To: Design
Subject: Arc welding robot, project start

We build welding equipment and sell it through dealers. Their customers are small fabrication shops that can't find enough welders. They want a six-axis arc welding robot arm that arrives with its stand, wire feeder and torch, and works with our existing cabinets. We plan 300 a year.

**Work**
- Payload is 6 kg at the flange, with its centre up to 100 mm ahead of the flange and 100 mm off its axis.
- The wrist centre reaches 1,420 mm from the turning axis.
- Tables are 600 to 900 mm high. With the nozzle pointing straight down at them, the wrist must still get 1,100 mm out.
- The arm sweeps at least 300° about its base.
- In short moves, the three main axes reach 150°/s and the wrist axes 300°/s.
- Repeatability is ±0.1 mm.
- With the power off, it holds any pose under full payload.

**Fits**
- Tool flange to ISO 9409-1-40-4-M6.
- Wire on 15 kg D300 spools, EN ISO 544.
- Our bought air-cooled torch: 350 A at 60 %, 36 mm shank.
- Argon at 3 bar, through 9/16-18 UNF fittings.
- 220 V three-phase from six servo drives, 3.5 kW in all.
- M16 floor anchors.

**Place**
- Indoor shops with spatter and grinding dust. Motors, plugs and gear rooms need IP 40.
- The stand takes no more than 1.2 m square of floor, cables apart.
- Dealers install with a 250 kg hoist, so no single lift may exceed that.
- Their fitters must be able to renew gear grease without opening a joint.

**Cost**
Parts and labour should stay under €9,000, without cabinets and welding source, for a dealer's price near €18,000. Processes and suppliers are open.

**Design reasoning**

## What a level arm asks of its joints

The shoulder sees the most with the arm stretched out level. My mass estimates are 30 kg for the lower arm, 22 for the elbow with its load, 12.4 for forearm and wrist, and 6 of payload:

- J2: (30 × 0.25 + 22 × 0.68 + 12.4 × 1.08 + 6 × 1.49) × 9.81 = 439 N m. I size for 480, to cover rotors, gears and cables.
- J3: (22 × 0.1 + 12.4 × 0.5 + 6 × 0.91) × 9.81 = 136 N m. I size for 150.
- J5: the payload's centre lies √(205² + 100²) = 228 mm from the wrist centre, so 6 × 9.81 × 0.228 = 13 N m, or 15 with the wrist's own weight.
- J6: 6 × 9.81 × 0.1 = 6 N m.

For hard stops I allow 2,500 N m of tipping at the stand.

## Where the weight and the cables go

Links of 160, 582, 135 and 665 mm give 160 + 582 + √(135² + 665²) = 1,421 mm of reach. A lower arm of 580 mm would leave it 1 mm short.

| Choice | Taken | Alternative, and why it loses |
|---|---|---|
| Stand | 250 mm pedestal, shoulder 674 mm above the floor | Base straight on the floor plate: with the nozzle down over a 900 mm table, the wrist gets only 1,006 mm out |
| J3 motor | On the elbow's axis | Low down, with a parallel link: saves 3.6 kg × 9.81 × 0.58 = 20 N m at J2, but adds a link and its bearings |
| Wire spool | On the turret | On the elbow: adds 16 × 9.81 × 0.58 = 91 N m, which takes J2 to 571 of its 580 |
| Feeder | On the elbow | On the turret: saves 45 N m, but the torch cable must then cross J2 and J3 too |
| Torch cable | Outside the wrist | Through a hollow wrist: needs larger hollow reducers for a 28 mm cable, against the cost aim |
| J5 and J6 motors | In the forearm, with belts | At the elbow, with nested shafts: saves 8 N m of J3's 240, for two long shafts and their bearings |

The lower arm stands on the right of the turret and the J2 motor on the left, both on the shoulder's axis. No balancer is needed, since 480 N m lies within the drive's rating.

## Six drives

J1 to J3 have cycloidal reducers with their own main bearings. The wrist has strain wave units with crossed roller bearings. Each rating is the lesser of the reducer's own and motor torque × ratio × efficiency.

| Axis | Motor, ratio | Needed, N m | Rated / peak, N m | Brake × ratio, N m |
|---|---|---|---|---|
| J1 | 1.8 kW, 117 | see below | 490 / 1,225 | 1,057 |
| J2 | 1.8 kW, 121 | 480 | 580 / 1,500 | 1,089 |
| J3 | 750 W, 126 | 150 | 240 / 610 | 403 |
| J4 | 200 W, 80 | 15 | 33 / 73 | 104 |
| J5 | 200 W, 80 | 15 | 21 / 44 | 104 |
| J6 | 100 W, 50 | 6 | 11 / 33 | 17 |

J1 turns about 60 kg m² at full stretch. Its rated torque gives 490 / 60 = 8 rad/s², so 150°/s takes 0.3 s, before the rotors' own inertia.

J1's motor stands beside the axis and drives an 83-tooth centre gear with a 23-tooth pinion. That frees the middle for a cable tube with a 49 mm bore. The gears' 0.08 mm of play, at 83 mm radius and behind 32.54:1, leaves 0.04 mm at the wrist centre.

Forearm, wrist and payload put about 80 N m on J4's nose. A second crossed roller bearing there has a static moment rating of 1,100 N m.

J6 is driven by a belt to a shaft on J5's axis, then by mitre gears. So J5 also turns J6, and the controller must offset it.

Steel pins of 20 mm in polyurethane sleeves stop J1, J2 and J3. J1's peak torque puts 1,225 / 0.127 = 9.6 kN on its pin, 13 mm from the root, which makes 160 MPa. J2's pin sees more: 1,500 / 0.128 = 11.7 kN at 14.5 mm, or 216 MPa before the arm's weight. A runaway may bend a pin, so pins can be changed. That a pin stops one isn't shown: at 175°/s J1 carries ½ × 60 × 3.05² = 280 J before its rotors, and pins, sleeves and lugs have to be worked out for that.

## Iron near the base, aluminium from the elbow on

At 300 a year, patterns for sand casting pay and die-casting tools don't. Most cast walls get about 1.5° of draft, and milled faces about 3 mm of stock. In the elbow housing, ribs keep the melt's way open to the heavy places.

The lower arm is iron. In aluminium of the same section it would bend 2.4 times as far (170 against 70 GPa). It also stands about 115 mm beside the load, so 40 kg × 9.81 × 0.115 = 45 N m twists it, and zigzag ribs brace its inner side.

| Pieces | Material | Process |
|---|---|---|
| Base, turret, lower arm | Ductile iron | Sand-cast, milled |
| Elbow housing, forearm, wrist housing, side covers | A356 | Sand-cast, milled |
| Floor plate, pedestal | S235 plate | Laser-cut; pedestal welded, then its top faced |
| Flat covers, panels, motor plates | S235 sheet | Laser-cut |
| Feeder tray, bundle saddle, reel bracket | S235 | Laser-cut, bent |
| Cable tube, J4 hub, trunnion, tool flange | C45 | Turned |
| Centre gear, pinion | 16MnCr5 | Hobbed, case-hardened |
| Stop pins, bevel shaft | 42CrMo4 | Turned, ground |
| Pulleys, tool adapter, lead guard | 6061 | Turned |
| Motor spacers, torch bracket, clamp and cap | 6061 | Milled |
| Insulating disc | Phenolic laminate | Turned |
| Battery board | FR4 | Two-layer board |

Motors, reducers, bearings, belts, mitre gears, seals, feeder, collision sensor, torch and spool holder are bought. The J5 and J6 motors keep their catalogue shafts. Spacers of 13 and 8 mm set them back, so that the shafts end under the covers.

## Getting leads past moving joints

Twelve leads rise through J1. Four go to the two large motors and eight run up a channel in the lower arm. Four of those pass on through J4, inside a guard tube that keeps them off the fast hollow shaft. Split grommets grip the leads at the joints.

Welding current, gas and control climb outside the lower arm in one sleeve. Behind the elbow they part into free loops of 660, 460 and 490 mm, long enough for all of J3's travel. The wire conduit is 1,680 mm long, for ends that move up to 1,410 mm apart.

The wire is live. An insulating hub, conduit socket, feeder plate and disc part it from the earthed arm.

## Building, lifting and greasing

1. Anchor the floor plate, then screw the pedestal on. A long hex bit reaches the screws through its top.
2. Join turret, J1 reducer and base on the bench and set them on the pedestal. Swing the turret by hand to bare each base screw.
3. Add the J1 motor and J2 drive, then the lower arm, then the elbow with the J3 and J4 drives.
4. Build forearm and wrist apart, shim the mitre gears, tension the belts, draw the harness through, and slide the neck onto the J4 hub.
5. Grease, close the covers and mount the welding gear.

Paired 5 mm holes across each joint line up at zero, for mastering. To move the arm, set J2 at 10° and J3 at 78° and use both M12 eyes on the turret.

## Verdicts

| Target | Verdict |
|---|---|
| 6 kg with its offsets | Met for carrying the weight: J2 to J6 need less than their ratings; J2 is closest, 480 of 580 N m. Fast moves to be tested |
| 1,420 mm reach | Met: 1,421 mm |
| 1,100 mm out over tables | Met: 1,218 mm at 900 mm high with 15 mm of wire out, more at 600 |
| 300° sweep | Bare arm 330°; to be tested with the welding bundle on |
| 150 and 300°/s | To be tested: J2 and J3 ask up to 3,150 rpm, and J4 and J5 4,000, of motors rated at 3,000. First their maker must confirm the torque at those speeds, or motors or ratios must change |
| ±0.1 mm | To be tested |
| Holds without power | Met by the brakes' ratings: J2 is closest, with 1,089 N m for 480 |
| Flange, spool, torch, gas fittings, anchors | Met in size: four M6 on 40 mm, a 50 mm hub for the 50.5 mm bore, a 36 mm clamp, 9/16-18 UNF, four M16 holes; gas tightness at 3 bar to be tested. Hard stops can pull 2,500 / 0.336 = 7.4 kN on one anchor, so anchors must be chosen for each floor |
| 220 V, 3.5 kW | To be tested: the motors' ratings add up to 4.85 kW, but they don't all peak together. The draw over the hardest cycle has to be worked out first; above 3.5 kW, the controller must limit acceleration. Fit to the existing cabinets is open: their drives, encoder inputs and plugs have to be matched to these motors and sockets |
| IP 40 | To be tested; it covers motors, plugs and gear rooms, while cable rooms are open round the harness |
| 1.2 m square | Met: 1.0 m |
| 250 kg a lift | Met: arm with spool 197 kg, floor plate 150, pedestal 61. Arm and pedestal must be lifted apart, as together they make 258 |
| Greasing | Met for J1 to J3 and the mitre gears, by ten plugs; missed for the three strain wave units, which have none in the model yet. Before release each needs a plugged grease inlet and outlet within reach from outside; their places, and the ways into the unit, have to be worked out with its maker |
| €9,000 | Not costed; served by the outside torch cable, catalogue motors on spacers, sand castings and flat sheet covers. Parts and labour have to be priced before release |

Trade-offs I accept: the torch cable will hold J6 to about ±200° in use, by estimate. The elbow folds back only 140°, where its belt room nears the lower arm. The J4 and J5 support bearings are set in retaining compound, so changing them takes longer.

design.py (build123d, millimetres) builds the pieces and their assembly, and ends with product, the parts list, where each made piece names the folder of its shop programs. Its other words: bodies: what moves as one, the first standing still; joins: how the copies of a body hold; joints: a tree, each at 0 in the pose drawn; holds_by: the pair that keeps a setting, or hand, or load; couples: gears, screws, belts and cables; cables: drawn only; order: each copy with the way it comes from, and how far; show: about six seconds of the product at work; stands: false if it is held, hung or bolted down; mounted: what a wall, door or bench holds; yearly: how many are made in a year; spec: the ratings, loads, sizes and flows of such a product; drives: what moves each axis; tools: tool points with their payload; unit: two parts of one bought reducer or screw; tolerances: datums, sizes and fits that matter, by piece. Part 1 of 5:

FILE: design.py
"""Six-axis arc welding robot, 6 kg, 1,420 mm, on its pedestal, with wire reel, feeder and torch."""

import functools
import math
from types import SimpleNamespace as Sizes

from build123d import *


ADD, CUT = Mode.ADD, Mode.SUBTRACT
PITCH = {3: 0.5, 4: 0.7, 5: 0.8, 6: 1.0, 8: 1.25, 10: 1.5, 12: 1.75, 16: 2}
CLEAR = {3: 3.4, 4: 4.5, 5: 5.5, 6: 6.6, 8: 9, 10: 11, 12: 13.5, 16: 17.5}
SHEET, THICK_SHEET, PLATE, HEAVY_PLATE = 3.04, 4.76, 9.53, 19.05  # stock gauges for 3, 5, 10 and 20
FIT = 0.04  # play of a pilot in its seat, taken off the pilot
GRIP = 0.025  # of a bearing or pin in its seat, taken off the bore
SLIP, BOND = 0.02, 0.08  # play of the ring or pin end that slides into its bore, and of a ring that centres itself in retaining compound
LEAD = 0.5  # lead-in chamfer
EDGE_BREAK = 0.3  # on cut edges that a hand meets, also round the castings' milled faces; small sheet pieces are tumbled
STOCK = 3  # left on a casting's faces for the mill
DRAFT = 1.5
O_CORD, O_DEPTH, O_WIDTH = 2, 1.6, 2.6  # O-rings are squeezed by a fifth
THIN_CORD, THIN_DEPTH, THIN_WIDTH = 1.5, 1.2, 2
PLUG_M, PLUG_PITCH = 10, 1  # grease plugs, DIN 906 M10 x 1

# Axes. In every link's frame x points forward, y to the left and z up.
SHOULDER_X, SHOULDER_Z, ARM_LENGTH, ELBOW_RISE, FOREARM_LENGTH, WRIST_LENGTH = 160, 405, 582, 135, 665, 105
POSE = {"J1": 12, "J2": 40, "J3": -11, "J4": -55, "J5": 55, "J6": 35}
TRAVEL = {"J1": (-165, 165), "J2": (-75, 135), "J3": (-140, 78), "J4": (-180, 180), "J5": (-130, 130), "J6": (-360, 360)}
# These are the bare arm's ranges; J3 folds back until the elbow's belt room nears the lower arm. With torch and cables on, the controller keeps to less.
# Buffers catch an overrun of J1, J2 and J3 either way.


def circle(pcd, count, start=0, centre=(0, 0)):
    """Evenly spaced spots on a pitch circle."""
    return [polar(pcd / 2, start + 360 * k / count, centre) for k in range(count)]


def polar(r, angle, centre=(0, 0)):
    return (centre[0] + r * math.cos(math.radians(angle)), centre[1] + r * math.sin(math.radians(angle)))


def shifted(spots, by):
    return [(c[0] + by[0], c[1] + by[1], *c[2:]) for c in spots]


def swung(spots, angle):
    return [(*polar(math.hypot(*c[:2]), math.degrees(math.atan2(c[1], c[0])) + angle), *c[2:]) for c in spots]


def grid(first, second):
    return [(a, b) for a in first for b in second]


def square(half):
    return grid((-half, half), (-half, half))


def rect(a0, a1, b0, b1, r=0):
    return [(a0, b0, r), (a1, b0, r), (a1, b1, r), (a0, b1, r)]


# Floor plate and pedestal
FLOOR_SIZE, PEDESTAL_HEIGHT, PEDESTAL_FOOT, PEDESTAL_TOP, COLUMN, COLUMN_WALL = 1000, 250, 420, 380, 242, PLATE
TOP_THICK = 18  # the top is faced after welding
COLUMN_HEIGHT = PEDESTAL_HEIGHT - HEAVY_PLATE - TOP_THICK
PEDESTAL_BOLTS, KEY_WAY_D, BASE_BOLTS = square(166), 12, square(130)  # a long hex bit reaches the pedestal's screws through the top
ANCHORS, ANCHOR_M, ANCHOR_SINK = circle(336, 4), 16, 36.5  # under the foot, whose four free holes let a key through
BASE_PINS, BASE_PIN_D, BASE_PIN_LENGTH, BASE_PIN_DEPTH = [(96, 136), (-96, -136)], 10, 30, 13

# Bought drives, each along its z with the output face or motor flange at z = 0
RV50C = Sizes(out=150, body=182, flange=222, front=32, back=52, length=68, bore=72, m=10, case=circle(202, 8), out_m=10, outs=circle(118, 8), seal=(150, 170, 10))
RV60N = Sizes(out=128, body=151, flange=183, front=25, back=45, length=67, bore=26, m=8, case=circle(168, 12, 15), out_m=10, outs=circle(100, 8, 22.5), seal=(128, 144, 9))
RV25N = Sizes(out=94, body=113, flange=133, front=22, back=38, length=58, bore=20, m=5, case=circle(123, 12, 15), out_m=8, outs=circle(70, 8, 22.5), seal=(94, 107, 7))
WAVE20 = Sizes(out=68, body=72, flange=90, front=18, back=30, pilot=66, length=36, bore=31, case=circle(81, 8, 22.5), outs=circle(50, 8))
WAVE17 = Sizes(out=50, body=64, flange=80, front=24, back=36, pilot=48, length=40, bore=9, case=circle(72, 8, 22.5), outs=circle(40, 8, 22.5))
M130 = Sizes(frame=130, pilot=110, nose=5, flange=12, length=160, m=8, pcd=145, shaft=22, reach=49, key=(16, 47), rotor=76, large=True)
M80 = Sizes(frame=80, pilot=70, nose=3, flange=10, length=190, m=6, pcd=90, shaft=19, reach=35, key=(14, 33), rotor=44, large=True)
M60 = Sizes(frame=60, pilot=50, nose=3, flange=7, length=95, m=4, pcd=70, shaft=11, reach=30, key=(9, 29), rotor=32, large=False)
M40 = Sizes(frame=40, pilot=30, nose=3, flange=7, length=95, m=4, pcd=46, shaft=8, reach=25, key=(10, 24), rotor=21, large=False)
KEYS, KEY_LENGTH = {8: (3, 1.2, 1.4), 11: (4, 1.5, 1.8), 19: (6, 2.5, 2.8), 22: (8, 3, 3.3), 30: (4, 1.5, 1.8)}, 10
J1_BEARING, J4_BEARING, J5_BEARING, BEVEL_BEARING = (70, 90, 10), (70, 100, 13), (50, 72, 12), (8, 19, 6)

# Stops: a steel pin, pressed deep into its casting, in a polyurethane sleeve. A pin that has caught a runaway is bent, and is changed
STOP_D, STOP_DEPTH, STOP_HEAD, BUFFER_D, BUFFER_LENGTH = 20, 30, (26, 3), 30, 22

# Base
BASE_SQUARE, FOOT_HEIGHT, PAD_HEIGHT, BASE_R, BASE_HEIGHT, BASE_WALL = 302, 18, 30, 157, 138, 10
DECK_UNDER, DECK_TOP, DECK_DRAINS = 66, 80, circle(230, 4, 45)
BOX_BACK, BOX_RIGHT, BOX_LEFT, BOX_HEIGHT, BOX_MIDDLE, BOX_SPLIT = -225, -84, 102, 126, 62, 45  # connector box at the rear
PANEL_SCREWS, LID_SCREWS, PANEL_SOCKETS = grid((-74, 37), (9, 116)), grid((53, 92), (9, 116)), grid((-52, 14), (BOX_MIDDLE,))
SOCKET_SCREWS, SOCKET_CUT = grid((-16, 16), (-41.5, 41.5)), rect(-17.5, 17.5, -30, 30, 3)  # heavy-duty housing, size 10 B
EARTH_X, EARTH_AT = -168, (-10, 86)
BOARD_AT, BOARD_SIZE, BOARD_HOLES, BOARD_LIFT = (70, BOX_MIDDLE), (42, 66), grid((-15, 15), (-28, 28)), 8
BOARD_PLUG, HOLDER_PINS, HOLDER_PEGS = (-14, 0), 52, [(-6, -23.25), (6, 23.25)]
TUBE_D, TUBE_BORE, TUBE_TOP, TUBE_SCREWS = 55, 49, 216, circle(72, 4, 45)
DECK_RING, GREASE_WAY, GREASE_Z, GREASE_MOUTH, GREASE_STEP = 80, (-13, 30), 73, 154.5, 90  # grease enters J1 under the reducer, from the left
J1_STOP_R, J1_LUG_TOP = 127, BASE_HEIGHT - 1

# Turret
SKIRT_R, SKIRT_UNDER, SKIRT_TOP, DRUM_R, DRUM_TOP = 170, 141, 178, 156, 213
TURRET_SEAT = DECK_TOP + RV50C.back
MODULE, PINION_TEETH, WHEEL_TEETH, WHEEL_UNDER, WHEEL_WIDTH = 2, 23, 83, 165, 14
WHEEL_SCREWS, J1_BEARING_Z, J1_SEAL = circle(90, 6), 183, (TUBE_D, 72, 8)
J1_MOTOR_ANGLE = 115
J1_MOTOR_AT = polar(MODULE * (PINION_TEETH + WHEEL_TEETH) / 2, J1_MOTOR_ANGLE)
J1_MOTOR_SCREWS = circle(M130.pcd, 4, J1_MOTOR_ANGLE + 45, J1_MOTOR_AT)
J1_CASE_TURN = J1_MOTOR_ANGLE - 112.5  # the pinion lies between two screws
J1_CASE_SCREWS, J1_VENT = swung(RV50C.case, J1_CASE_TURN), (-92, 12)  # the old grease leaves above the gears
TURRET_BOX = [(-171, 102, 160, 271, 44), (-150, 118, 157, 271.5, 52), (-120, 134, 154, 272, 62), (-80, 146, 151, 273, 70), (-40, 151, 149, 274, 74), (0, 154, 147, 275, 76)]  # y, half width, bottom, top, rear corner
MOTOR_PAD = [(-185, 2), (-89, 2, 25), (45, 64.5, 25), (45, 225), (-185, 225)]
TURRET_SIDE, TURRET_SIDE_SCREWS, TURRET_NOTCH = -168, [(42, 263), (93, 170), (-93, 170), (-54, 263)], Sizes(at=(71, 256), tilt=25, above=32)
HATCH_Z, HATCH_SCREWS, EYE_AT = 278, circle(62, 3, 90), (-66, -37)
# The arm, 197 kg with its reel, is hoisted by both eyes with J2 at 10 and J3 at 78: its centre of mass then hangs 110 under the line between them.
TOP_EYE_AT, TOP_EYE_Z, EYE_M, EYE_THREAD = (145, 36), 517, 12, 23
EYE_BOSS, EYE_DEPTH = 28, EYE_THREAD + 12
HATCH_LEADS = [(10, (-6, 6)), (6, (-14, -3)), (10, (6, 6)), (6, (14, -3))]
SHOULDER_R, SHOULDER_FRONT, SHOULDER_BACK, SHOULDER_OUT = 112, -60, 75, -67
SHOULDER, RIB_SIDES = (SHOULDER_X, SHOULDER_Z), (-10, 16)
SHOULDER_PLUGS, J2_MOTOR_SCREWS, J2_LUG_ANGLES = circle(170, 2, 90, SHOULDER), circle(M130.pcd, 4, 45, SHOULDER), (153, -72)
REEL_PAD, REEL_SCREWS, REEL_AT, REEL_D, REEL_WIDTH = 190, [(-85, 191), (-55, 191), (-25, 191)], (-72, 470), 300, 103
GUIDE_X, GUIDE_Y, GUIDE_Z = -258, 245, 636
TAB_REAR, TAB_FRONT, TAB_END = GUIDE_X - 24, GUIDE_X + 30, GUIDE_Y + 36
GUIDE_SCREWS = [(GUIDE_X, GUIDE_Y - 20), (GUIDE_X, GUIDE_Y + 20)]

# Lower arm: z runs from the shoulder to the elbow
ARM_ROWS = [(-20, 80, -68, -97), (20, 81, -68, -116), (62, 74, -68, -153), (100, 66, -69, -161), (200, 57, -73, -161), (330, 51, -75, -161),
            (440, 48, -73, -161), (490, 48, -68, -158), (530, 51, -59, -130), (560, 55, -55, -108), (590, 55, -55, -97)]  # z, half width, inner y, outer y
ARM_PARTING, ARM_FACE, ARM_WALL, ARM_WEB = -90, -158, 8, (-87, -95)
SHOULDER_HUB_R, ELBOW_HUB_R, HUB_FACE, SHOULDER_WEB, ELBOW_WEB, HUB_PILOT = 99, 70, -103, -85, -68, 4
ARM_RIBS = [(-50, 150), (48, 220), (-45, 290), (43, 360), (-42, 430), (42, 470)]  # zigzag on the inner side
SLEEVE_D, SLEEVE_Y, ARM_TIES = 36, -128, [(-18, 220), (18, 290), (-18, 360), (18, 420)]  # the harness in its channel, and the holes of its ties
SADDLE_Z, SADDLE_TURN, SADDLE_HALF, BUNDLE_D = 286, 27, 40, 44
ARM_COVER_SCREWS, SADDLE_SCREWS = [(-52, 92), (36, 116), (-33, 474), (33, 474)], circle(2 * SADDLE_HALF, 2, SADDLE_TURN, (0, SADDLE_Z))
ARM_STOPS, STOP_FACE = [polar(128, 71), *((x, ARM_LENGTH - 95) for x in (-28, 28))], -63  # the pin of J2, and the two of J3
ARM_RELIEF = [(-175, 485), (-111, 497, 10), (-109, 570), (-175, 570)]  # the channel's rear wall lets the harness by as J3 folds back
CARRIER_RING = 40

# The harness of J3 to J6: each lead's diameter and its angle in the bundle. Split grommets grip it on both sides of each joint
HARNESS_R, HARNESS_LEADS = 10.5, [(8, -90), *((6, 44 * k - 42) for k in range(7))]
TUBE_BUNDLE, TUBE_TURN, TUBE_LEADS = (0, -8), -65, [(10, (-6, 16)), (6, (-16, 9)), (10, (6, 16)), (6, (16, 9))]
NOTCH_HALF, NOTCH_WALL, NOTCH_LIP, NOTCH_OUT, NOTCH_DEPTH, NOTCH_SQUEEZE = 17, 5, 3, 22, 39, 0.6
CAST_NOTCH = rect(-22, 22, 4.5, 40, 5)  # the turret's notch is cast in, so that its wall is no heavier than the box
WRIST_LEADS = [(-1, 1), (1, 1), (1, -1), (-1, -1)]

# Elbow housing
ELBOW_R, ELBOW_FRONT, ELBOW_BACK, ELBOW_OUT = 80, -47, 55, -54
ELBOW_SIDE, ELBOW_REAR, ELBOW_FACE, ELBOW_UNDER, ELBOW_TOP, ELBOW_WALL = -156, -22, 119, 76, 196, 6
NOSE_D, NOSE_END, J4_SEAT = 112, 170, 123
J4_AXIS, J4_OUT = (0, ELBOW_RISE), J4_SEAT + WAVE20.back
J4_MOTOR_AT, J4_PLATE_X, J4_PULLEY_X, BELT_WINDOW = (-99.4, 140), 88, 95, rect(-135, -64, 96, 184, 10)
J4_BEARING_X, J4_SHIM, J3_LUG_ANGLES = NOSE_END - J4_BEARING[2], (80, J4_BEARING[1], 0.5), (14.5, 104.5)
ELBOW_NOTCH = Sizes(at=(8, 94), tilt=35, above=9)
ELBOW_FRONT_SCREWS, ELBOW_SIDE_SCREWS = [(-144, 86), (-60, 86), (-142, 168), (-56, 187)], [(4, 106), (4, 180), (102, 98), (102, 180)]
ELBOW_CLAMP_SCREWS, ELBOW_PLUGS = [(14, 130), (47, 88)], circle(108, 2, 0)
ELBOW_GROMMET, ELBOW_LEADS = (50, 128), [(8, (-4.5, 0)), (6, (4.5, 0))]
J3_MOTOR_SCREWS, J3_RING = circle(M80.pcd, 4, 45), (73, THIN_CORD)
TRAY_Z, TRAY_PADS, TRAY_ROWS = 200, (22, 88), (-72, 8)
TRAY_SCREWS = grid(TRAY_PADS, TRAY_ROWS)
FEED_RIB = rect(-9, 9, -11, 11, 4)  # across the ribs that keep the melt's way open while the casting freezes

# Forearm and wrist
NECK_R, HUB_END, NECK_SCREW_X, NECK_SCREW_ANGLES = 54, 210, 192, [k + side for k in (215, 335, 95) for side in (-16, 16)]
NECK_SINK, HUB_COLLAR, HUB_BORE = 14.8, 78, 59
FORK_START, FORK_R, FORK_HALF, SLOT_START, SLOT_HALF = 383, 49, 64, 540, 43
COVER_HEIGHT, COVER_WALL = 23.5, 4
COVER_SCREWS = [(FORK_START - 44, 0), (FOREARM_LENGTH + 44, 0), *grid((424, 524, 624), (-43, 43))]
COVER_X, COVER_SEAT = (FORK_START + FOREARM_LENGTH) / 2, 9
COVER_HOLES, SCALLOP = shifted(COVER_SCREWS, (-COVER_X, 0)), 9
WRIST_AXIS = (FOREARM_LENGTH, 0)
BELT_PITCH, BELT_WIDTH, SMALL_TEETH, LARGE_TEETH, PULLEY_WIDTH = 5, 9, 20, 32, 12
J5_MOTOR_X, J6_MOTOR_X = FOREARM_LENGTH - 194.8, FOREARM_LENGTH - 280  # belts of 520 and 660
PLATE60_SLOTS, PLATE40_SLOTS, PULLEY_LIFT = grid((-16, 16), (-36.5, 36.5)), grid((0, 18), (-36.5, 36.5)), 5.3
WRIST_R, WRIST_HALF, WRIST_FACE, J5_OUT = 42, 41, 52, -26
J5_SEAT, J6_OUT = J5_OUT - WAVE17.front, WRIST_FACE + WAVE17.back
TRUNNION_SEAT, TRUNNION_D, TRUNNION_SCREWS, J5_BEARING_Y = 37, 70, circle(61, 4, 45), 47
CIRCLIP_Y, CIRCLIP_GROOVE = J5_BEARING_Y + J5_BEARING[2], (47, 2.15)  # DIN 471, 50 x 2
BEVEL_MODULE, BEVEL_TEETH, BEVEL_BACK = 1.25, 20, 25
BEVEL_ROOM, BEVEL_SEAL, WRIST_PLUG_R = 50, (8, 16, 5), 41
J5_SPACER, J6_SPACER = 13, 8  # they set the motors back by what their shafts are longer than the covers are deep
ISO_HOLES, ISO_PIN = circle(40, 4, 45), (0, 20)  # ISO 9409-1-40-4-M6

# Welding gear
ADAPTER_END, SENSOR_END, BRACKET_X, BRACKET_THICK, BRACKET_HALF, BRACKET_LEG, BRACKET_END = 117, 197, 202, 19, 16, 72, 274
SENSOR_FOOT = ADAPTER_END + 10
SENSOR_SCREWS, SENSOR_TURN, BRACKET_PIN, CLAMP_FOOT_SCREWS = circle(52, 4, 0), -45, (0, 14), [(245, 0), (263, 0)]
TORCH_RISE, TORCH_D, CLAMP_X, CLAMP_GAP, CLAMP_SCREWS = 128, 36, 234, 1, grid((244, 264), (-24, 24))
# Pins fix the tool point: two under the clamp, one that clocks the torch in it, one that clocks the sensor
PIN_D, PIN_LENGTH, CLAMP_PINS, TORCH_PIN, SENSOR_PIN = 4, 12, [(239, 8), (269, -8)], (254, 0), polar(27, -22.5)
PIN_SEAT, TORCH_PIN_SEAT, TORCH_UNDER = 7, 9, TORCH_RISE - TORCH_D / 2
TORCH_BEND_X, TORCH_BEND_R, TORCH_ANGLE, TORCH_TIP = 375, 70, 22, 144
TRAY_X, TRAY_Y, TRAY_HEIGHT, FEEDER_SCREWS = (-48, 186), (-112, 32), 40, [(-22, 221), (122, 221)]
FEEDER_X, FEEDER_SPLIT, FEEDER_TOP, FEEDER_LID, WIRE_LINE = (-50, 152), -8, 412, 52, (22, 318)

# Mastering: across each joint two reamed holes line up at zero, and take the two pins of a gauge. Axis, mouth, floor, spot
ZERO_D, ZERO_HOLES = 5, {
    "Base": [("y", 154.5, 148, (0, 128))],
    "Turret": [("y", SKIRT_R, 164, (0, 150)), ("x", SHOULDER_X - 111, SHOULDER_X - 104, (-52, SHOULDER_Z))],
    "Lower arm": [("x", -SHOULDER_HUB_R, -92, (-76, 0)), ("x", ELBOW_HUB_R, 63, (-60, ARM_LENGTH))],
    "Elbow housing": [("x", ELBOW_R, 73, (-40, 0)), ("z", ELBOW_RISE - NOSE_D / 2, ELBOW_RISE - 50, (146, 0))],
    "Forearm": [("z", -NECK_R, -47, (182, 0)), ("z", FORK_R, 42.5, (FOREARM_LENGTH, 53))],
    "Wrist housing": [("z", WRIST_R, 35, (0, 26)), ("z", -40.5, -34, (45, 0))],
    "Tool flange": [("y", -27.5, -22, (0, 5))],
}

PEDESTAL = Pos(0, 0, HEAVY_PLATE)
BASE = PEDESTAL * Pos(0, 0, PEDESTAL_HEIGHT) * Rot(0, 0, -90)
TURRET = BASE * Rot(0, 0, POSE["J1"])
ARM = TURRET * Pos(SHOULDER_X, 0, SHOULDER_Z) * Rot(0, POSE["J2"], 0)
ELBOW = ARM * Pos(0, 0, ARM_LENGTH) * Rot(0, POSE["J3"], 0)
FOREARM = ELBOW * Pos(0, 0, ELBOW_RISE) * Rot(POSE["J4"], 0, 0)
WRIST = FOREARM * Pos(FOREARM_LENGTH, 0, 0) * Rot(0, POSE["J5"], 0)
TOOL = WRIST * Rot(POSE["J6"], 0, 0)


# ---------------------------------------------------------------- features
# A feature lies along the axis "x", "y" or "z"; its spots and corners are given on the other two, in that order.

def point(axis, s, a=0, b=0):
    return Vector({"x": (s, a, b), "y": (a, s, b), "z": (a, b, s)}[axis])


def facing(axis, s, at=(0, 0), way=1):
    """A place on the axis whose z points along it, or against it."""
    return Location(Plane(point(axis, s, *at), x_dir=point(axis, 0, 1, 0), z_dir=point(axis, way)))


def sketch(corners):
    """A flat face through (point, corner radius) pairs."""
    ends = []
    for (before, _), (here, r), (after, _) in zip(corners[-1:] + corners, corners, corners[1:] + corners[:1]):
        u, v = (before - here).normalized(), (after - here).normalized()
        half = math.radians(u.get_angle(v)) / 2
        run = r / math.tan(half) if r else 0
        ends.append((here + u * run, here + (u + v).normalized() * (r / math.sin(half) - r) if r else None, here + v * run))
    edges = []
    for (a, middle, b), following in zip(ends, ends[1:] + ends[:1]):
        if middle is not None:
            edges.append(Edge.make_three_point_arc(a, middle, b))
        if (following[0] - b).length > 1e-5:
            edges.append(Edge.make_line(b, following[0]))
    return Face(Wire(edges))


def outline(axis, s, corners):
    return sketch([(point(axis, s, *c[:2]), c[2] if len(c) > 2 else 0) for c in corners])


def block(axis, corners, start, end, mode=ADD, draft=0):
    """An extruded outline, which narrows by its draft from start to end."""
    extrude(outline(axis, start, corners), abs(end - start), dir=point(axis, math.copysign(1, end - start)), taper=draft, mode=mode)


def lofted(axis, sections, mode=ADD, ruled=False):
    loft([outline(axis, s, corners) for s, corners in sections], ruled=ruled, mode=mode)


def turned(axis, profile, spots=((0, 0),), mode=ADD):
    """A profile of (radius, place, corner radius) revolved about each spot."""
    side = (0, 1) if axis == "x" else (1, 0)
    shape = Solid.revolve(sketch([(point(axis, c[1], c[0] * side[0], c[0] * side[1]), c[2] if len(c) > 2 else 0) for c in profile]), 360, Axis((0, 0, 0), point(axis, 1)))
    with Locations(*[point(axis, 0, *spot) for spot in spots]):
        add(shape, mode=mode)


def rod(axis, d, start, end, spots=((0, 0),), mode=ADD, bore=0):
    turned(axis, [(bore / 2, start), (d / 2, start), (d / 2, end), (bore / 2, end)], spots, mode)


def boss(axis, d, start, end, spots=((0, 0),), mode=ADD, edge=2):
    """A cast boss of diameter d at its end, drafted and rounded."""
    root = d / 2 + abs(end - start) * math.tan(math.radians(DRAFT + 0.5))
    turned(axis, [(0, start), (root, start), (d / 2, end, edge), (0, end)], spots, mode)


def holes(axis, d, start, end, spots=((0, 0),)):
    rod(axis, d, start, end, spots, CUT)


def seat(axis, d, mouth, end, spots=((0, 0),)):
    """A bore for a pilot or a bearing, with its lead-in."""
    lead = math.copysign(LEAD, end - mouth)
    turned(axis, [(0, mouth), (d / 2 + LEAD, mouth), (d / 2, mouth + lead), (d / 2, end), (0, end)], spots, CUT)


def sealed_seat(axis, d, mouth, end, spots=((0, 0),)):
    """A pilot's bore with a recess at its mouth, in which the flange squeezes an O-ring."""
    floor = mouth + math.copysign(O_DEPTH, end - mouth)
    holes(axis, d + 2 * O_WIDTH, mouth, floor, spots)
    seat(axis, d, floor, end, spots)


def tapped(axis, m, mouth, end, spots=((0, 0),)):
    """Blind threads, drilled three pitches deeper."""
    way, core = math.copysign(1, end - mouth), round(m - PITCH[m] + 0.001, 1) / 2
    floor = end + way * 3 * PITCH[m]
    turned(axis, [(0, mouth), (m / 2, mouth), (m / 2, end), (core, end), (core, floor), (0, floor + way * core * math.tan(math.radians(20)))], spots, CUT)


def pin_holes(axis, d, mouth, end, spots=((0, 0),)):
    """Blind and reamed; they end in the drill's point."""
    way = math.copysign(1, end - mouth)
    turned(axis, [(0, mouth - 2 * way), (d / 2, mouth - 2 * way), (d / 2, end), (0, end + way * d / 2 * math.tan(math.radians(31)))], spots, CUT)


def zero_holes(piece):
    for axis, mouth, end, at in ZERO_HOLES[piece]:
        pin_holes(axis, ZERO_D, mouth, end, [at])


def keyway(shaft, start, end):
    """In a hub along z, on +x."""
    width, _, depth = KEYS[shaft]
    block("z", rect(0, shaft / 2 + depth, -width / 2, width / 2), start, end, CUT)


def key_outline(shaft, start, end, play=0):
    half = (KEYS[shaft][0] - play) / 2
    return rect(-half, half, start + play / 2, end - play / 2, half)


def key(shaft, start, end):
    """A key on a shaft along z, on +x."""
    width, proud, _ = KEYS[shaft]
    block("x", key_outline(shaft, start, end, SLIP), shaft / 2 + proud - width, shaft / 2 + proud)


def key_seats(shaft, *middles):
    width, proud, _ = KEYS[shaft]
    for z in middles:
        block("x", key_outline(shaft, z - KEY_LENGTH / 2, z + KEY_LENGTH / 2), shaft / 2 + proud - width, shaft, CUT)


def at_notch(notch, corners):
    return shifted(swung(corners, -notch.tilt), notch.at)


def notch_rooms(notch):
    """The three pockets of a harness notch: through the wall, and on both sides of it for the grommet's lips."""
    half, wall = NOTCH_HALF + NOTCH_LIP + 4, NOTCH_WALL / 2
    rooms = rect(-NOTCH_HALF, NOTCH_HALF, -wall - 8, wall + 8, 4), rect(-half, half, -wall - 9, -wall, 4), rect(-half, half, wall, wall + notch.above, 4)
    return [at_notch(notch, room) for room in rooms]


def hexagon(across_flats):
    return circle(across_flats / math.cos(math.radians(30)), 6)


def eased(rows, count):
    """Rows at even steps on smooth curves that never overshoot the given ones."""
    rates = [[(v - u) / (b[0] - a[0]) for u, v in zip(a, b)] for a, b in zip(rows, rows[1:])]
    slopes = [rates[0], *([2 * p * q / (p + q) if p * q > 0 else 0 for p, q in zip(a, b)] for a, b in zip(rates, rates[1:])), rates[-1]]
    out = []
    for i in range(count):
        s = rows[0][0] + (rows[-1][0] - rows[0][0]) * i / (count - 1)
        k = max(j for j in range(len(rows) - 1) if rows[j][0] <= s + 1e-9)
        h = rows[k + 1][0] - rows[k][0]
        t = (s - rows[k][0]) / h
        out.append([(1 + 2 * t) * (1 - t) ** 2 * a + t * (1 - t) ** 2 * h * p + t * t * (3 - 2 * t) * b + t * t * (t - 1) * h * q
                    for a, b, p, q in zip(rows[k], rows[k + 1], slopes[k], slopes[k + 1])])
    return out


def lean(height):
    """How far a cast wall leans in over that height."""
    return abs(height) * math.tan(math.radians(DRAFT))


# ---------------------------------------------------------------- castings
# Each has its body and its cores as they are poured, with stock on the faces that are milled afterwards.

@functools.cache
def base_body():
    with BuildPart() as body:
        half = BASE_SQUARE / 2
        block("z", rect(-half, half, -half, half, 21), -STOCK, FOOT_HEIGHT, draft=DRAFT)
        turned("z", [(0, -STOCK), (BASE_R + 5.5, -STOCK), (BASE_R + 5, FOOT_HEIGHT - 2), (BASE_R, FOOT_HEIGHT + 6, 8), (BASE_R - lean(BASE_HEIGHT - 20), BASE_HEIGHT, 3), (0, BASE_HEIGHT)])
        boss("z", 37, 10, PAD_HEIGHT + 2, BASE_BOLTS, edge=1.5)
        fillet(body.edges(Select.NEW), 3)
        block("z", rect(BOX_BACK - 2.5 - lean(BOX_HEIGHT), -100, BOX_RIGHT - lean(BOX_HEIGHT), BOX_LEFT + lean(BOX_HEIGHT), 4), -STOCK, BOX_HEIGHT, draft=DRAFT)
        fillet(body.edges(Select.NEW).filter_by(lambda edge: edge.center().Z > PAD_HEIGHT), 8)
    return body.part


def grease_rib():
    return rect(GREASE_WAY[0] - 9, GREASE_WAY[0] + 9, 70, BASE_R, 3)


@functools.cache
def base_well():
    """The room above the deck, in which the J1 reducer stands"""
    with BuildPart() as well:
        inner = BASE_R - BASE_WALL - 2
        turned("z", [(0, DECK_TOP + STOCK), (RV50C.out / 2 - 6, DECK_TOP + STOCK), (RV50C.out / 2 - 3, DECK_TOP + 6, 2), (86, DECK_TOP + 6, 2), (90, DECK_TOP - 3, 4),
                     (inner - 1.5, DECK_TOP - 3, 6), (inner + 0.4, BASE_HEIGHT + 10), (0, BASE_HEIGHT + 10)])
        block("z", rect(-inner - 8, -J1_STOP_R + 10, -15, 15, 5), DECK_TOP - 10, J1_LUG_TOP, CUT, DRAFT)  # the J1 stop lug
        block("z", grease_rib(), GREASE_Z, GREASE_Z + 9, CUT, DRAFT)
    return well.part


@functools.cache
def base_core():
    """The cable room under the deck and in the connector box"""
    with BuildPart() as core:
        inner = BASE_R - BASE_WALL
        turned("z", [(0, -10), (inner - 7, -10), (inner - 7, 12, 3), (inner, 22, 6), (inner - 1.5, DECK_UNDER + 1, 6), (81, DECK_UNDER + 1, 3), (75, DECK_UNDER - STOCK, 3), (0, DECK_UNDER - STOCK)])
        block("z", grease_rib(), GREASE_Z, GREASE_Z - 9, CUT, DRAFT)
        block("x", rect(BOX_RIGHT + 12, BOX_LEFT - 9, BOX_MIDDLE - 38, BOX_MIDDLE + 38, 8), BOX_BACK - 15, BOX_BACK + 20)
        block("x", rect(-62, 62, 20, DECK_UNDER - 6, 8), -BASE_R - 20, -110)
        with BuildPart() as box:
            block("x", rect(BOX_RIGHT + 9, BOX_LEFT - 8, 9, BOX_HEIGHT - 9), BOX_BACK + 14, -BASE_R - 6)
            fillet(box.edges(), 5)
        boss("x", 18, -BASE_R, EARTH_X - 2, [EARTH_AT], CUT, edge=1)
    return core.part


def make_base():
    with BuildPart() as base:
        add(base_body())
        add([base_well(), base_core()], mode=CUT)
        block("z", rect(-300, 300, -300, 300), -10, 0, CUT)
        holes("z", 44, PAD_HEIGHT, PAD_HEIGHT + 10, BASE_BOLTS)
        holes("z", 14, 0, PAD_HEIGHT, BASE_BOLTS)
        block("x", rect(-120, 120, -10, 140), BOX_BACK - 20, BOX_BACK, CUT)
        tapped("x", 5, BOX_BACK, BOX_BACK + 9, PANEL_SCREWS + LID_SCREWS)
        holes("x", 22, EARTH_X - 3, EARTH_X, [EARTH_AT])
        tapped("x", 5, EARTH_X, EARTH_X + 9, [EARTH_AT])
        holes("z", 184, DECK_TOP + HUB_PILOT, DECK_TOP + 10)
        seat("z", RV50C.out, DECK_TOP + HUB_PILOT, DECK_TOP)
        holes("z", 164, DECK_UNDER - 10, DECK_UNDER)
        sealed_seat("z", TUBE_D, DECK_UNDER, DECK_TOP)
        holes("z", DECK_RING + 2 * O_CORD, DECK_TOP, DECK_TOP - O_DEPTH)
        holes("z", CLEAR[RV50C.out_m], DECK_UNDER, DECK_TOP, RV50C.outs)
        holes("z", 5, DECK_TOP, GREASE_Z, [GREASE_WAY])
        for d, end, tip in ((PLUG_M, GREASE_MOUTH - 11, 0), (PLUG_M - PLUG_PITCH, GREASE_STEP, 2.7), (7, GREASE_WAY[1] - 1, 2.1)):
            turned("y", [(0, BASE_R), (d / 2, BASE_R), (d / 2, end), (0, end - tip)], [(GREASE_WAY[0], GREASE_Z)], CUT)
        holes("z", 6, DECK_UNDER, DECK_TOP, DECK_DRAINS)
        tapped("z", 5, DECK_UNDER, DECK_UNDER + 6.5, TUBE_SCREWS)
        pin_holes("z", BASE_PIN_D + GRIP, 0, BASE_PIN_DEPTH, BASE_PINS)
        zero_holes("Base")
    return base.part


def turret_box(wall=0):
    """Sections of the cable box on the turret's right side."""
    return [(y, [(-half + wall, low, 8), (half - wall, low, 8), (half - wall - 2, high - wall, 40 - wall), (-half + wall + 2, high - wall, r - wall)])
            for y, half, low, high, r in eased(TURRET_BOX, 8)]


def turret_neck(inset):
    return [(46 + inset, DRUM_TOP - 25, 0), (140 - inset, DRUM_TOP - 25, 0), (150 - inset, DRUM_TOP + 8, 20), (196 - inset, 290, 60), (244 - inset, 342, 0), (SHOULDER_X, 440, 0), (54 + inset, 400, 0)]


def turret_rib(inset):
    """From the skirt up the front of the neck."""
    return [(120, SKIRT_TOP - 4), (162 - inset, SKIRT_TOP - 4), (256 - inset, 350), (200, 350)]


@functools.cache
def turret_body():
    with BuildPart() as body:
        turned("z", [(0, TURRET_SEAT - STOCK), (113, TURRET_SEAT - STOCK), (119, SKIRT_UNDER - STOCK), (SKIRT_R, SKIRT_UNDER - STOCK), (SKIRT_R, SKIRT_TOP - 2, 4),
                     (DRUM_R, SKIRT_TOP + 2, 4), (DRUM_R - 1, DRUM_TOP - 7, 8), (0, DRUM_TOP + 2)])
        lofted("y", turret_box())
        block("y", at_notch(TURRET_NOTCH, CAST_NOTCH), TURRET_SIDE - 4, TURRET_SIDE + NOTCH_DEPTH - STOCK, CUT, DRAFT)
        # the pad of the J1 motor and the reel bracket
        lofted("y", [(-4, rect(-150, 62, 162, DRUM_TOP + 6, 3)), (135, rect(-141, 34, 167, DRUM_TOP + 3, 3)), (REEL_PAD + STOCK, rect(-108, 0, 170, DRUM_TOP + 1.7, 3))], ruled=True)
        # the shoulder's neck meets the cable box without a blend
        for side in (-1, 1):
            lofted("y", [(0, turret_neck(0)), (side * 48, turret_neck(1.5)), (side * 54, turret_neck(4)), (side * 56, turret_neck(9))], ruled=True)
        turned("y", [(0, SHOULDER_FRONT), (SHOULDER_R - 1, SHOULDER_FRONT, 4), (SHOULDER_R + 0.6, 0), (SHOULDER_R - 1.4, SHOULDER_BACK + STOCK, 7), (0, SHOULDER_BACK + STOCK)], [SHOULDER])
        with BuildPart():  # the cove between neck and shoulder
            turned("y", [(100, 44), (160, 44), (160, 50), (SHOULDER_R + 8, 56.5, 22), (SHOULDER_R - 6, SHOULDER_BACK - 2), (100, SHOULDER_BACK - 2)], [SHOULDER])
            lofted("y", [(40, turret_neck(2)), (SHOULDER_BACK, turret_neck(3.2))], Mode.INTERSECT, ruled=True)
        for side in RIB_SIDES:
            lofted("y", [(0, turret_rib(0)), (side * 0.6, turret_rib(0.6)), (side * 0.9, turret_rib(3)), (side, turret_rib(8))], ruled=True)
        rod("z", 76, DRUM_TOP - 10, HATCH_Z + STOCK)
        block("z", [(EYE_AT[0] - 18, -2), (EYE_AT[0] - 16, EYE_AT[1] - 16, 15), (EYE_AT[0] + 16, EYE_AT[1] - 16, 15), (EYE_AT[0] + 18, -2)], 262, HATCH_Z + STOCK)
        for side in (-6, TOP_EYE_AT[1] + 18):
            block("y", rect(TOP_EYE_AT[0] - 18, TOP_EYE_AT[0] + 18, TOP_EYE_Z - 15, TOP_EYE_Z + STOCK + 0.5, 3), 0, side, draft=DRAFT)
        # the J2 stop lugs, behind the shoulder and under it
        for angle, way in zip(J2_LUG_ANGLES, (1, -1)):
            block("y", shifted(swung([(100, 0), (141, 0, 3), (*polar(141, 9 * way), 3), polar(100, 17 * way)], angle), SHOULDER), 0, SHOULDER_FRONT + 4, draft=DRAFT)
    return body.part


@functools.cache
def turret_neck_core():
    """The hollow of the shoulder's neck, open to the left"""
    with BuildPart() as core:
        for end in (-42, 70):
            block("y", [(62, 219, 8), (135, 219, 8), (174, 280, 6), (112, 288, 30), (64, 328, 6)], 54, end, draft=DRAFT)
        fillet(core.edges().group_by(Axis.Y)[0], 3)
    return core.part


@functools.cache
def turret_gear_core():
    """The gear room and the hollow of the skirt"""
    with BuildPart() as core:
        turned("z", [(117, 120), (160, 120), (160, 166, 5), (147, 174, 5), (146, 197, 6), (117, 199, 6)])
        turned("z", [(0, 120), (86, 120), (86, 162, 3), (107, 166, 5), (107, 199, 6), (56, 201, 5), (54, J1_BEARING_Z - STOCK, 3), (32, J1_BEARING_Z - STOCK, 4), (26, J1_BEARING_Z + 20), (0, J1_BEARING_Z + 20)])
        rod("z", 80, 110, DRUM_TOP, [J1_MOTOR_AT], CUT)
        rod("z", 22, 190, DRUM_TOP, J1_MOTOR_SCREWS, CUT)
        rod("z", 42, 110, DRUM_TOP, [(J1_STOP_R, 0)], CUT)
        block("z", rect(J1_STOP_R, SKIRT_R, -21, 21), 110, DRUM_TOP, CUT)
    return core.part


@functools.cache
def turret_cable_core():
    """The cable room, open to the side cover and to the hatch"""
    with BuildPart() as core:
        lofted("y", turret_box(9))
        block("y", rect(-170, 170, DRUM_TOP, 300), -156, -9, Mode.INTERSECT)
        block("z", rect(36, 200, -66, 20, 8), DRUM_TOP - 5, 300, CUT)
        # the eye's boss and the hatch's collar run out to the left wall, where a riser feeds them
        (x, y), r = EYE_AT, EYE_BOSS / 2
        block("z", [(x - r, 0), (x - r, y - r, r - 1), (x + r, y - r, r - 1), (x + r, 0)], 290, HATCH_Z - EYE_DEPTH, CUT)
        block("x", rect(-20, 0, 256, 290, 5), x, 0, CUT)
        block("y", [(-82, DRUM_TOP + 3, 6), (90, DRUM_TOP + 3, 6), (90, 254, 6), (-82, 254, 16)], -180, -150)
        block("y", at_notch(TURRET_NOTCH, rect(-30, 32, -4, 24, 3)), -181, TURRET_SIDE + NOTCH_DEPTH + 6, CUT)  # the wall of the harness notch
        turned("z", [(0, J1_BEARING_Z + 20), (26, J1_BEARING_Z + 20), (26, DRUM_TOP - 1), (30, DRUM_TOP + 3), (30, 262, 4), (23, 268, 4), (23, 295), (0, 295)])
    return core.part


@functools.cache
def turret_shoulder_core():
    """The room of the J2 reducer and its input gear"""
    seat_y = SHOULDER_OUT + RV60N.back
    with BuildPart() as core:
        turned("y", [(0, -70), (90, -70), (90, seat_y - STOCK, 2), (72, seat_y - STOCK), (72, seat_y + 25, 3), (103, seat_y + 27, 6), (102, SHOULDER_BACK - 14, 6),
                     (51, SHOULDER_BACK - 14, 2), (51, SHOULDER_BACK + 10), (0, SHOULDER_BACK + 10)], [SHOULDER])
        boss("y", 20, SHOULDER_BACK, SHOULDER_BACK - 24, J2_MOTOR_SCREWS, CUT)
        # the upper eye's boss runs out to the reducer's seat, which feeds it
        (x, y), r = TOP_EYE_AT, EYE_BOSS / 2
        block("z", [(x - r, 0), (x + r, 0), (x + r, y + r, r - 1), (x - r, y + r, r - 1)], TOP_EYE_Z, TOP_EYE_Z - EYE_DEPTH, CUT)
    return core.part


def make_turret():
    seat_y = SHOULDER_OUT + RV60N.back
    with BuildPart() as turret:
        add(turret_body())
        for core in (turret_gear_core(), turret_cable_core(), turret_shoulder_core(), turret_neck_core()):
            add(core, mode=CUT)
        # from below: the J1 reducer, the gear room, its bearing and its seal
        turned("z", [(0, 110), (190, 110), (190, SKIRT_UNDER), (113, SKIRT_UNDER), (113, TURRET_SEAT), (0, TURRET_SEAT)], mode=CUT)
        seat("z", RV50C.body, TURRET_SEAT, TURRET_SEAT + 18)
        holes("z", 176, TURRET_SEAT, J1_BEARING_Z)
        seat("z", J1_BEARING[1] + SLIP, J1_BEARING_Z, J1_BEARING_Z + J1_BEARING[2])
        holes("z", 84, J1_BEARING_Z, J1_BEARING_Z + J1_BEARING[2] + 1)
        seat("z", J1_SEAL[1], J1_BEARING_Z + J1_BEARING[2] + 1, J1_BEARING_Z + J1_BEARING[2] + 1 + J1_SEAL[2])
        holes("z", 58, J1_BEARING_Z, DRUM_TOP + 4)
        tapped("z", RV50C.m, TURRET_SEAT, TURRET_SEAT + 18, J1_CASE_SCREWS)
        holes("z", BUFFER_D + 1, TURRET_SEAT, SKIRT_UNDER, [(J1_STOP_R, 0)])
        seat("z", STOP_D - GRIP, SKIRT_UNDER, SKIRT_UNDER + STOP_DEPTH, [(J1_STOP_R, 0)])
        # from above: the J1 motor, the cable hatch and the lifting eyes
        block("z", MOTOR_PAD, DRUM_TOP, DRUM_TOP + 12, CUT)
        sealed_seat("z", M130.pilot, DRUM_TOP, DRUM_TOP - M130.nose - 1, [J1_MOTOR_AT])
        holes("z", PLUG_M, DRUM_TOP, DRUM_TOP - 16, [J1_VENT])
        holes("z", 60, DRUM_TOP, TURRET_SEAT + 18, [J1_MOTOR_AT])
        tapped("z", M130.m, DRUM_TOP, DRUM_TOP - 15, J1_MOTOR_SCREWS)
        block("z", rect(-100, 39, -60, 45), HATCH_Z, HATCH_Z + 10, CUT)
        tapped("z", 4, HATCH_Z, HATCH_Z - 6.5, HATCH_SCREWS)
        block("z", shifted(rect(-25, 25, -100, 50), TOP_EYE_AT), TOP_EYE_Z, TOP_EYE_Z + 10, CUT)
        for z, at in ((HATCH_Z, EYE_AT), (TOP_EYE_Z, TOP_EYE_AT)):
            tapped("z", EYE_M, z, z - EYE_THREAD, [at])
        # from the right: the J2 reducer, the side cover and the harness notch
        holes("y", RV60N.flange + 3, SHOULDER_FRONT - 5, seat_y, [SHOULDER])
        seat("y", RV60N.body, seat_y, seat_y + 32, [SHOULDER])
        tapped("y", RV60N.m, seat_y, seat_y + 17, shifted(RV60N.case, SHOULDER))
        block("y", rect(-130, 130, 130, 290), -190, TURRET_SIDE, CUT)
        tapped("y", 4, TURRET_SIDE, TURRET_SIDE + 7, TURRET_SIDE_SCREWS)
        for room in notch_rooms(TURRET_NOTCH):
            block("y", room, TURRET_SIDE, TURRET_SIDE + NOTCH_DEPTH, CUT)
        # from the left: the J2 motor and the reel bracket
        holes("y", 2 * SHOULDER_R + 10, SHOULDER_BACK, SHOULDER_BACK + 10, [SHOULDER])
        sealed_seat("y", M130.pilot, SHOULDER_BACK, SHOULDER_BACK - 18, [SHOULDER])
        tapped("y", M130.m, SHOULDER_BACK, SHOULDER_BACK - 15, J2_MOTOR_SCREWS)
        holes("y", PLUG_M, SHOULDER_BACK, SHOULDER_BACK - 17, SHOULDER_PLUGS)
        block("y", rect(-130, 20, 150, 230), REEL_PAD, REEL_PAD + 10, CUT)
        tapped("y", 8, REEL_PAD, REEL_PAD - 16, REEL_SCREWS)
        zero_holes("Turret")
    return turret.part


def arm_section(half, inner, outer):
    below, above = half - lean(ARM_PARTING - inner), half - lean(outer - ARM_PARTING)
    return [(half, ARM_PARTING), (below, inner, 7), (-below, inner, 7), (-half, ARM_PARTING), (-above, outer, min(6, (ARM_PARTING - outer) * 0.8)), (above, outer, min(6, (ARM_PARTING - outer) * 0.8))]


@functools.cache
def arm_body():
    with BuildPart() as body:
        rows = eased(ARM_ROWS, 42)
        lofted("z", [(z, arm_section(half, inner, outer)) for z, half, inner, outer in rows])
        for z, r, face in ((0, SHOULDER_HUB_R, SHOULDER_OUT), (ARM_LENGTH, ELBOW_HUB_R, ELBOW_OUT)):
            turned("y", [(0, face + HUB_PILOT + STOCK), (r - 0.6, face + HUB_PILOT + STOCK), (r + 0.2, ARM_PARTING), (r - 9, HUB_FACE, 8), (0, HUB_FACE)], [(0, z)])
        # the harness channel on the outer side, with the lugs of its cover
        with BuildPart(mode=CUT):
            lofted("z", [(z, [(half - ARM_WALL - 2.5, ARM_WEB[1], 5), (-half + ARM_WALL + 2.5, ARM_WEB[1], 5), (-half + ARM_WALL, -170), (half - ARM_WALL, -170)])
                         for z, half, *_ in eased([(-30, 64), (25, 72), (62, 70), *(r[:2] for r in ARM_ROWS[3:8]), (530, 49), (595, 50)], 30)])
            for x, z in ARM_COVER_SCREWS + SADDLE_SCREWS:
                block("y", shifted(swung(rect(-9.5, 40, -9.5, 9.5, 9), 90 - math.copysign(90, x)), (x, z)), ARM_WEB[1] + 2, ARM_FACE - 14, CUT, DRAFT)
        # ribbed pockets on the inner side
        with BuildPart(mode=CUT) as pockets:
            for a, b, c in zip(ARM_RIBS, ARM_RIBS[1:], ARM_RIBS[2:]):
                block("y", [(a[0] * 0.86, a[1] + 13, 5), (b[0] * 0.68, b[1], 5), (c[0] * 0.86, c[1] - 13, 5)], -64, ARM_WEB[0], draft=DRAFT)
            fillet(pockets.edges().group_by(Axis.Y)[0], 3)
        for end in (STOP_FACE + 2, STOP_FACE - STOP_DEPTH - 5):
            boss("y", 37, ARM_PARTING, end, ARM_STOPS, edge=1.5)
        block("x", ARM_RELIEF, -65, -30, CUT)
    return body.part


@functools.cache
def arm_core():
    """The recesses round the screws of both hubs."""
    with BuildPart() as core:
        for z, r, web in ((0, 64, SHOULDER_WEB), (ARM_LENGTH, 47, ELBOW_WEB)):
            turned("y", [(0, web - STOCK), (r, web - STOCK, 4), (r + 1.5, -135), (0, -135)], [(0, z)])
    return core.part


def make_lower_arm():
    with BuildPart() as arm:
        add(arm_body())
        add(arm_core(), mode=CUT)
        block("y", rect(-120, 120, 0, ARM_LENGTH), -170, ARM_FACE, CUT)
        tapped("y", 5, ARM_FACE, ARM_FACE + 12, ARM_COVER_SCREWS + SADDLE_SCREWS)
        holes("y", 6, *ARM_WEB, ARM_TIES)
        for z, r, unit, face, web, recess in ((0, SHOULDER_HUB_R, RV60N, SHOULDER_OUT, SHOULDER_WEB, 120), (ARM_LENGTH, ELBOW_HUB_R, RV25N, ELBOW_OUT, ELBOW_WEB, 86)):
            holes("y", 2 * r + 4, face + HUB_PILOT, face + 12, [(0, z)])
            seat("y", unit.out, face + HUB_PILOT, face, [(0, z)])
            holes("y", CARRIER_RING + 2 * O_CORD, face, face - O_DEPTH, [(0, z)])
            holes("y", recess, web, web - 8, [(0, z)])
            holes("y", CLEAR[unit.out_m], face, web, shifted(unit.outs, (0, z)))
            holes("y", PLUG_M, face, web, [(0, z)])  # the old grease leaves here
        holes("y", 40, STOP_FACE, STOP_FACE + 5, ARM_STOPS)
        seat("y", STOP_D - GRIP, STOP_FACE, STOP_FACE - STOP_DEPTH, ARM_STOPS)
        zero_holes("Lower arm")
    return arm.part


def elbow_section(y, wall=0):
    """The elbow's gear box across y: drafted from y = 0, and rounded off at the top and rear of its right side."""
    def drop(r):
        return r - math.sqrt(r * r - max(ELBOW_SIDE + r - 4 - y, 0) ** 2)
    inset = lean(y) * 0.8 + wall
    rear, top, under = ELBOW_REAR - 3 + inset + drop(30), ELBOW_TOP + 1 - inset - drop(52), ELBOW_UNDER - 2 + inset
    front = ELBOW_FACE + 5 - inset if not wall else ELBOW_FACE - 8
    return [(rear, 110 + inset / 2, 38 - wall), (26 + inset / 2, under, 12), (front, under, 3), (front, top, 3), (rear, top, 28 - wall)]

@functools.cache
def elbow_body():
    with BuildPart() as body:
        lofted("y", [(y, elbow_section(y)) for y in (ELBOW_SIDE, -154, -151, -147, -142, -136, -130, -123, -116, -108, -100)])
        lofted("y", [(y, elbow_section(y)) for y in (-100, 0, ELBOW_BACK + STOCK)], ruled=True)
        turned("y", [(0, ELBOW_FRONT), (ELBOW_R - 1, ELBOW_FRONT, 3), (ELBOW_R + 0.3, 0), (ELBOW_R - 1.2, ELBOW_BACK + STOCK, 5), (0, ELBOW_BACK + STOCK)])
        web = [(-8, 110), (-50, 50), (60, 0), (72, 50, 12), (100, 84), (60, 110)]
        for end in (ELBOW_FRONT + 3, ELBOW_BACK - 3):
            block("y", web, 0, end, draft=DRAFT)
        # the J3 stop lugs, in front of the drum and on top of it
        front, rear = J3_LUG_ANGLES
        for lug in ([polar(76, front), (*polar(111, front), 3), (*polar(111, front + 9), 8), (92, 80), (50, 80)], [polar(76, rear), (*polar(111, rear), 3), (-18, 130), (20, 82), polar(76, 88)]):
            block("y", lug, 0, STOP_FACE + 7, draft=DRAFT)
        turned("x", [(0, ELBOW_FACE - 10), (NOSE_D / 2, ELBOW_FACE - 10), (NOSE_D / 2 - 1, NOSE_END + STOCK), (0, NOSE_END + STOCK)], [J4_AXIS])
        for x in TRAY_PADS:
            for end in (-84, 20):
                block("y", rect(x - 12, x + 12, ELBOW_TOP - 8, TRAY_Z + 4.5, 3), 0, end, draft=DRAFT)
    return body.part


@functools.cache
def elbow_core():
    """The belt room, with its window and the nose's bore"""
    with BuildPart() as core:
        lofted("y", [(y, elbow_section(y - 3, ELBOW_WALL)) for y in (ELBOW_SIDE + 8, -140, -128, -108, 3, ELBOW_BACK - 8)], ruled=True)
        for z in (-1, 1):  # ledges for the motor plate
            block("x", rect(-128, -70, J4_MOTOR_AT[1] + z * 31.5, J4_MOTOR_AT[1] + z * 70, 3), J4_PLATE_X - 12, J4_PLATE_X + 2, CUT)
        for x, y in TRAY_SCREWS:
            boss("z", 16, TRAY_Z, ELBOW_TOP - 15, [(x, y)], CUT)
        # ribs feed the lower ledge from the drum, and the tray's pads and the upper ledge from the motor side
        block("y", shifted(FEED_RIB, (J4_PLATE_X - 5, ELBOW_UNDER + 1)), -126, ELBOW_FRONT + 10, CUT)
        for x in TRAY_PADS:
            for y, z in zip(TRAY_ROWS, (ELBOW_TOP + 2, ELBOW_TOP - 6)):  # deeper toward the riser
                block("y", shifted(FEED_RIB, (x, z)), y - 2, ELBOW_BACK, CUT)
        block("y", rect(12, 94, 100, 178, 12), ELBOW_BACK - 12, ELBOW_BACK + 12)
        turned("x", [(0, ELBOW_FACE - 12), (30, ELBOW_FACE - 12), (30, J4_SEAT + STOCK), (43, J4_SEAT + STOCK, 2), (43, NOSE_END + 10), (0, NOSE_END + 10)], [J4_AXIS])
    return core.part


@functools.cache
def elbow_gear_core():
    """The room of the J3 reducer and its input gear"""
    seat_y = ELBOW_OUT + RV25N.back
    with BuildPart() as core:
        turned("y", [(0, -57), (65, -57), (65, seat_y - STOCK, 2), (53.5, seat_y - STOCK), (53.5, seat_y + 22, 2), (69, seat_y + 27, 5), (68, ELBOW_BACK - 13, 5),
                     (32, ELBOW_BACK - 13, 2), (32, ELBOW_BACK + 10), (0, ELBOW_BACK + 10)])
        boss("y", 15, ELBOW_BACK, ELBOW_BACK - 19, J3_MOTOR_SCREWS, CUT)
    return core.part


def make_elbow_housing():
    seat_y, bearing_x = ELBOW_OUT + RV25N.back, J4_BEARING_X - J4_SHIM[2]
    with BuildPart() as housing:
        add(elbow_body())
        for core in (elbow_core(), elbow_gear_core()):
            add(core, mode=CUT)
        # from the right: the J3 reducer, the harness notch and its clamp
        holes("y", RV25N.flange + 3, ELBOW_FRONT - 5, seat_y)
        seat("y", RV25N.body, seat_y, seat_y + 27)
        tapped("y", RV25N.m, seat_y, seat_y + 13, RV25N.case)
        for room in notch_rooms(ELBOW_NOTCH):
            block("y", room, ELBOW_SIDE - 1, ELBOW_SIDE + NOTCH_DEPTH, CUT)
        holes("y", 4, ELBOW_SIDE, ELBOW_SIDE + 9, ELBOW_CLAMP_SCREWS)
        # from the left: the J3 motor and the side cover
        block("y", rect(-100, 180, -100, 210), ELBOW_BACK, ELBOW_BACK + 10, CUT)
        seat("y", M80.pilot, ELBOW_BACK, ELBOW_BACK - 15)
        rod("y", J3_RING[0] + 2 * THIN_WIDTH, ELBOW_BACK, ELBOW_BACK - THIN_DEPTH, mode=CUT, bore=J3_RING[0])
        tapped("y", M80.m, ELBOW_BACK, ELBOW_BACK - 12, J3_MOTOR_SCREWS)
        holes("y", PLUG_M, ELBOW_BACK, ELBOW_BACK - 14, ELBOW_PLUGS)
        holes("y", 4, ELBOW_BACK, ELBOW_BACK - 9, ELBOW_SIDE_SCREWS)
        # from the front: the J4 reducer, its bearing, the motor plate and the belt cover
        with BuildPart(mode=CUT):
            block("x", rect(-170, 70, 68, 210), ELBOW_FACE, ELBOW_FACE + 10)
            rod("x", NOSE_D + 1, ELBOW_FACE, ELBOW_FACE + 10, [J4_AXIS], CUT)
        holes("x", NOSE_D + 10, NOSE_END, NOSE_END + 10, [J4_AXIS])
        seat("x", J4_BEARING[1] + BOND, NOSE_END, bearing_x, [J4_AXIS])
        holes("x", WAVE20.flange + 2, bearing_x, J4_SEAT, [J4_AXIS])
        seat("x", WAVE20.pilot, J4_SEAT, ELBOW_FACE - 10, [J4_AXIS])
        holes("x", 4, J4_SEAT, ELBOW_FACE - 9, shifted(WAVE20.case, J4_AXIS))
        block("x", BELT_WINDOW, J4_PLATE_X, ELBOW_FACE, CUT)
        holes("x", 4, J4_PLATE_X, J4_PLATE_X - 13, shifted(PLATE60_SLOTS, J4_MOTOR_AT))
        holes("x", 4, ELBOW_FACE, ELBOW_FACE - 9, ELBOW_FRONT_SCREWS)
        # from above: the feeder tray
        block("z", rect(0, 110, -95, 30), TRAY_Z, TRAY_Z + 10, CUT)
        tapped("z", 6, TRAY_Z, TRAY_Z - 11, TRAY_SCREWS)
        zero_holes("Elbow housing")
    return housing.part


def stadium(r, end=FOREARM_LENGTH):
    """The outline of the fork and its covers."""
    return rect(FORK_START - r, end + r, -r, r, r)


@functools.cache
def forearm_body():
    with BuildPart() as body:
        block("y", stadium(FORK_R), -FORK_HALF - STOCK, FORK_HALF + STOCK)
        with BuildPart(mode=Mode.INTERSECT):  # draft on both sides
            for z in (-1, 1):
                block("z", rect(0, 800, -FORK_HALF - STOCK, FORK_HALF + STOCK), 0, z * (FORK_R + 1), draft=DRAFT)
        for z in (-1, 1):
            block("z", rect(SLOT_START - 1, 800, -SLOT_HALF - 1.4, SLOT_HALF + 1.4, 6), z * (FORK_R + 1), 0, CUT, DRAFT)
        turned("x", [(0, NOSE_END - STOCK), (NECK_R, NOSE_END - STOCK), (NECK_R, 206, 30), (50, 236, 30), (48, FORK_START - 30), (46, FORK_START + 5), (0, FORK_START + 5)])
        fillet(body.edges(Select.NEW), 8)
        for turn in (0, 90, 180, 270):  # a low crease runs along each side of the neck
            lofted("x", [(x, swung([(r - 5, -9), (r, -1.5), (r, 1.5), (r - 5, 9)], turn)) for x, r in ((202, NECK_R - 0.3), (236, 51.6), (FORK_START - 32, 49))], ruled=True)
    return body.part


@functools.cache
def forearm_core():
    """The neck's bore and the room of the wrist motors"""
    with BuildPart() as core:
        turned("x", [(0, NOSE_END - 10), (32, NOSE_END - 10), (32, HUB_END + 7, 3), (44, HUB_END + 24, 8), (42, FORK_START - 50), (36, FORK_START - 20), (36, FORK_START + 5), (0, FORK_START + 5)])
        with BuildPart() as room:
            block("y", [(FORK_START - 39, -39, 39), (SLOT_START - 9, -39, 6), (SLOT_START - 9, 39, 6), (FORK_START - 39, 39, 39)], -FORK_HALF + 10, FORK_HALF - 10)
            fillet([edge for face in room.faces().filter_by(Plane.XZ) for edge in face.edges()], 3)
        block("y", rect(J6_MOTOR_X - 26, J5_MOTOR_X + 40, -31.5, 31.5, 8), -FORK_HALF - 10, FORK_HALF + 10)
        rod("y", 58, -FORK_HALF - 10, FORK_HALF + 10, [WRIST_AXIS])
    return core.part
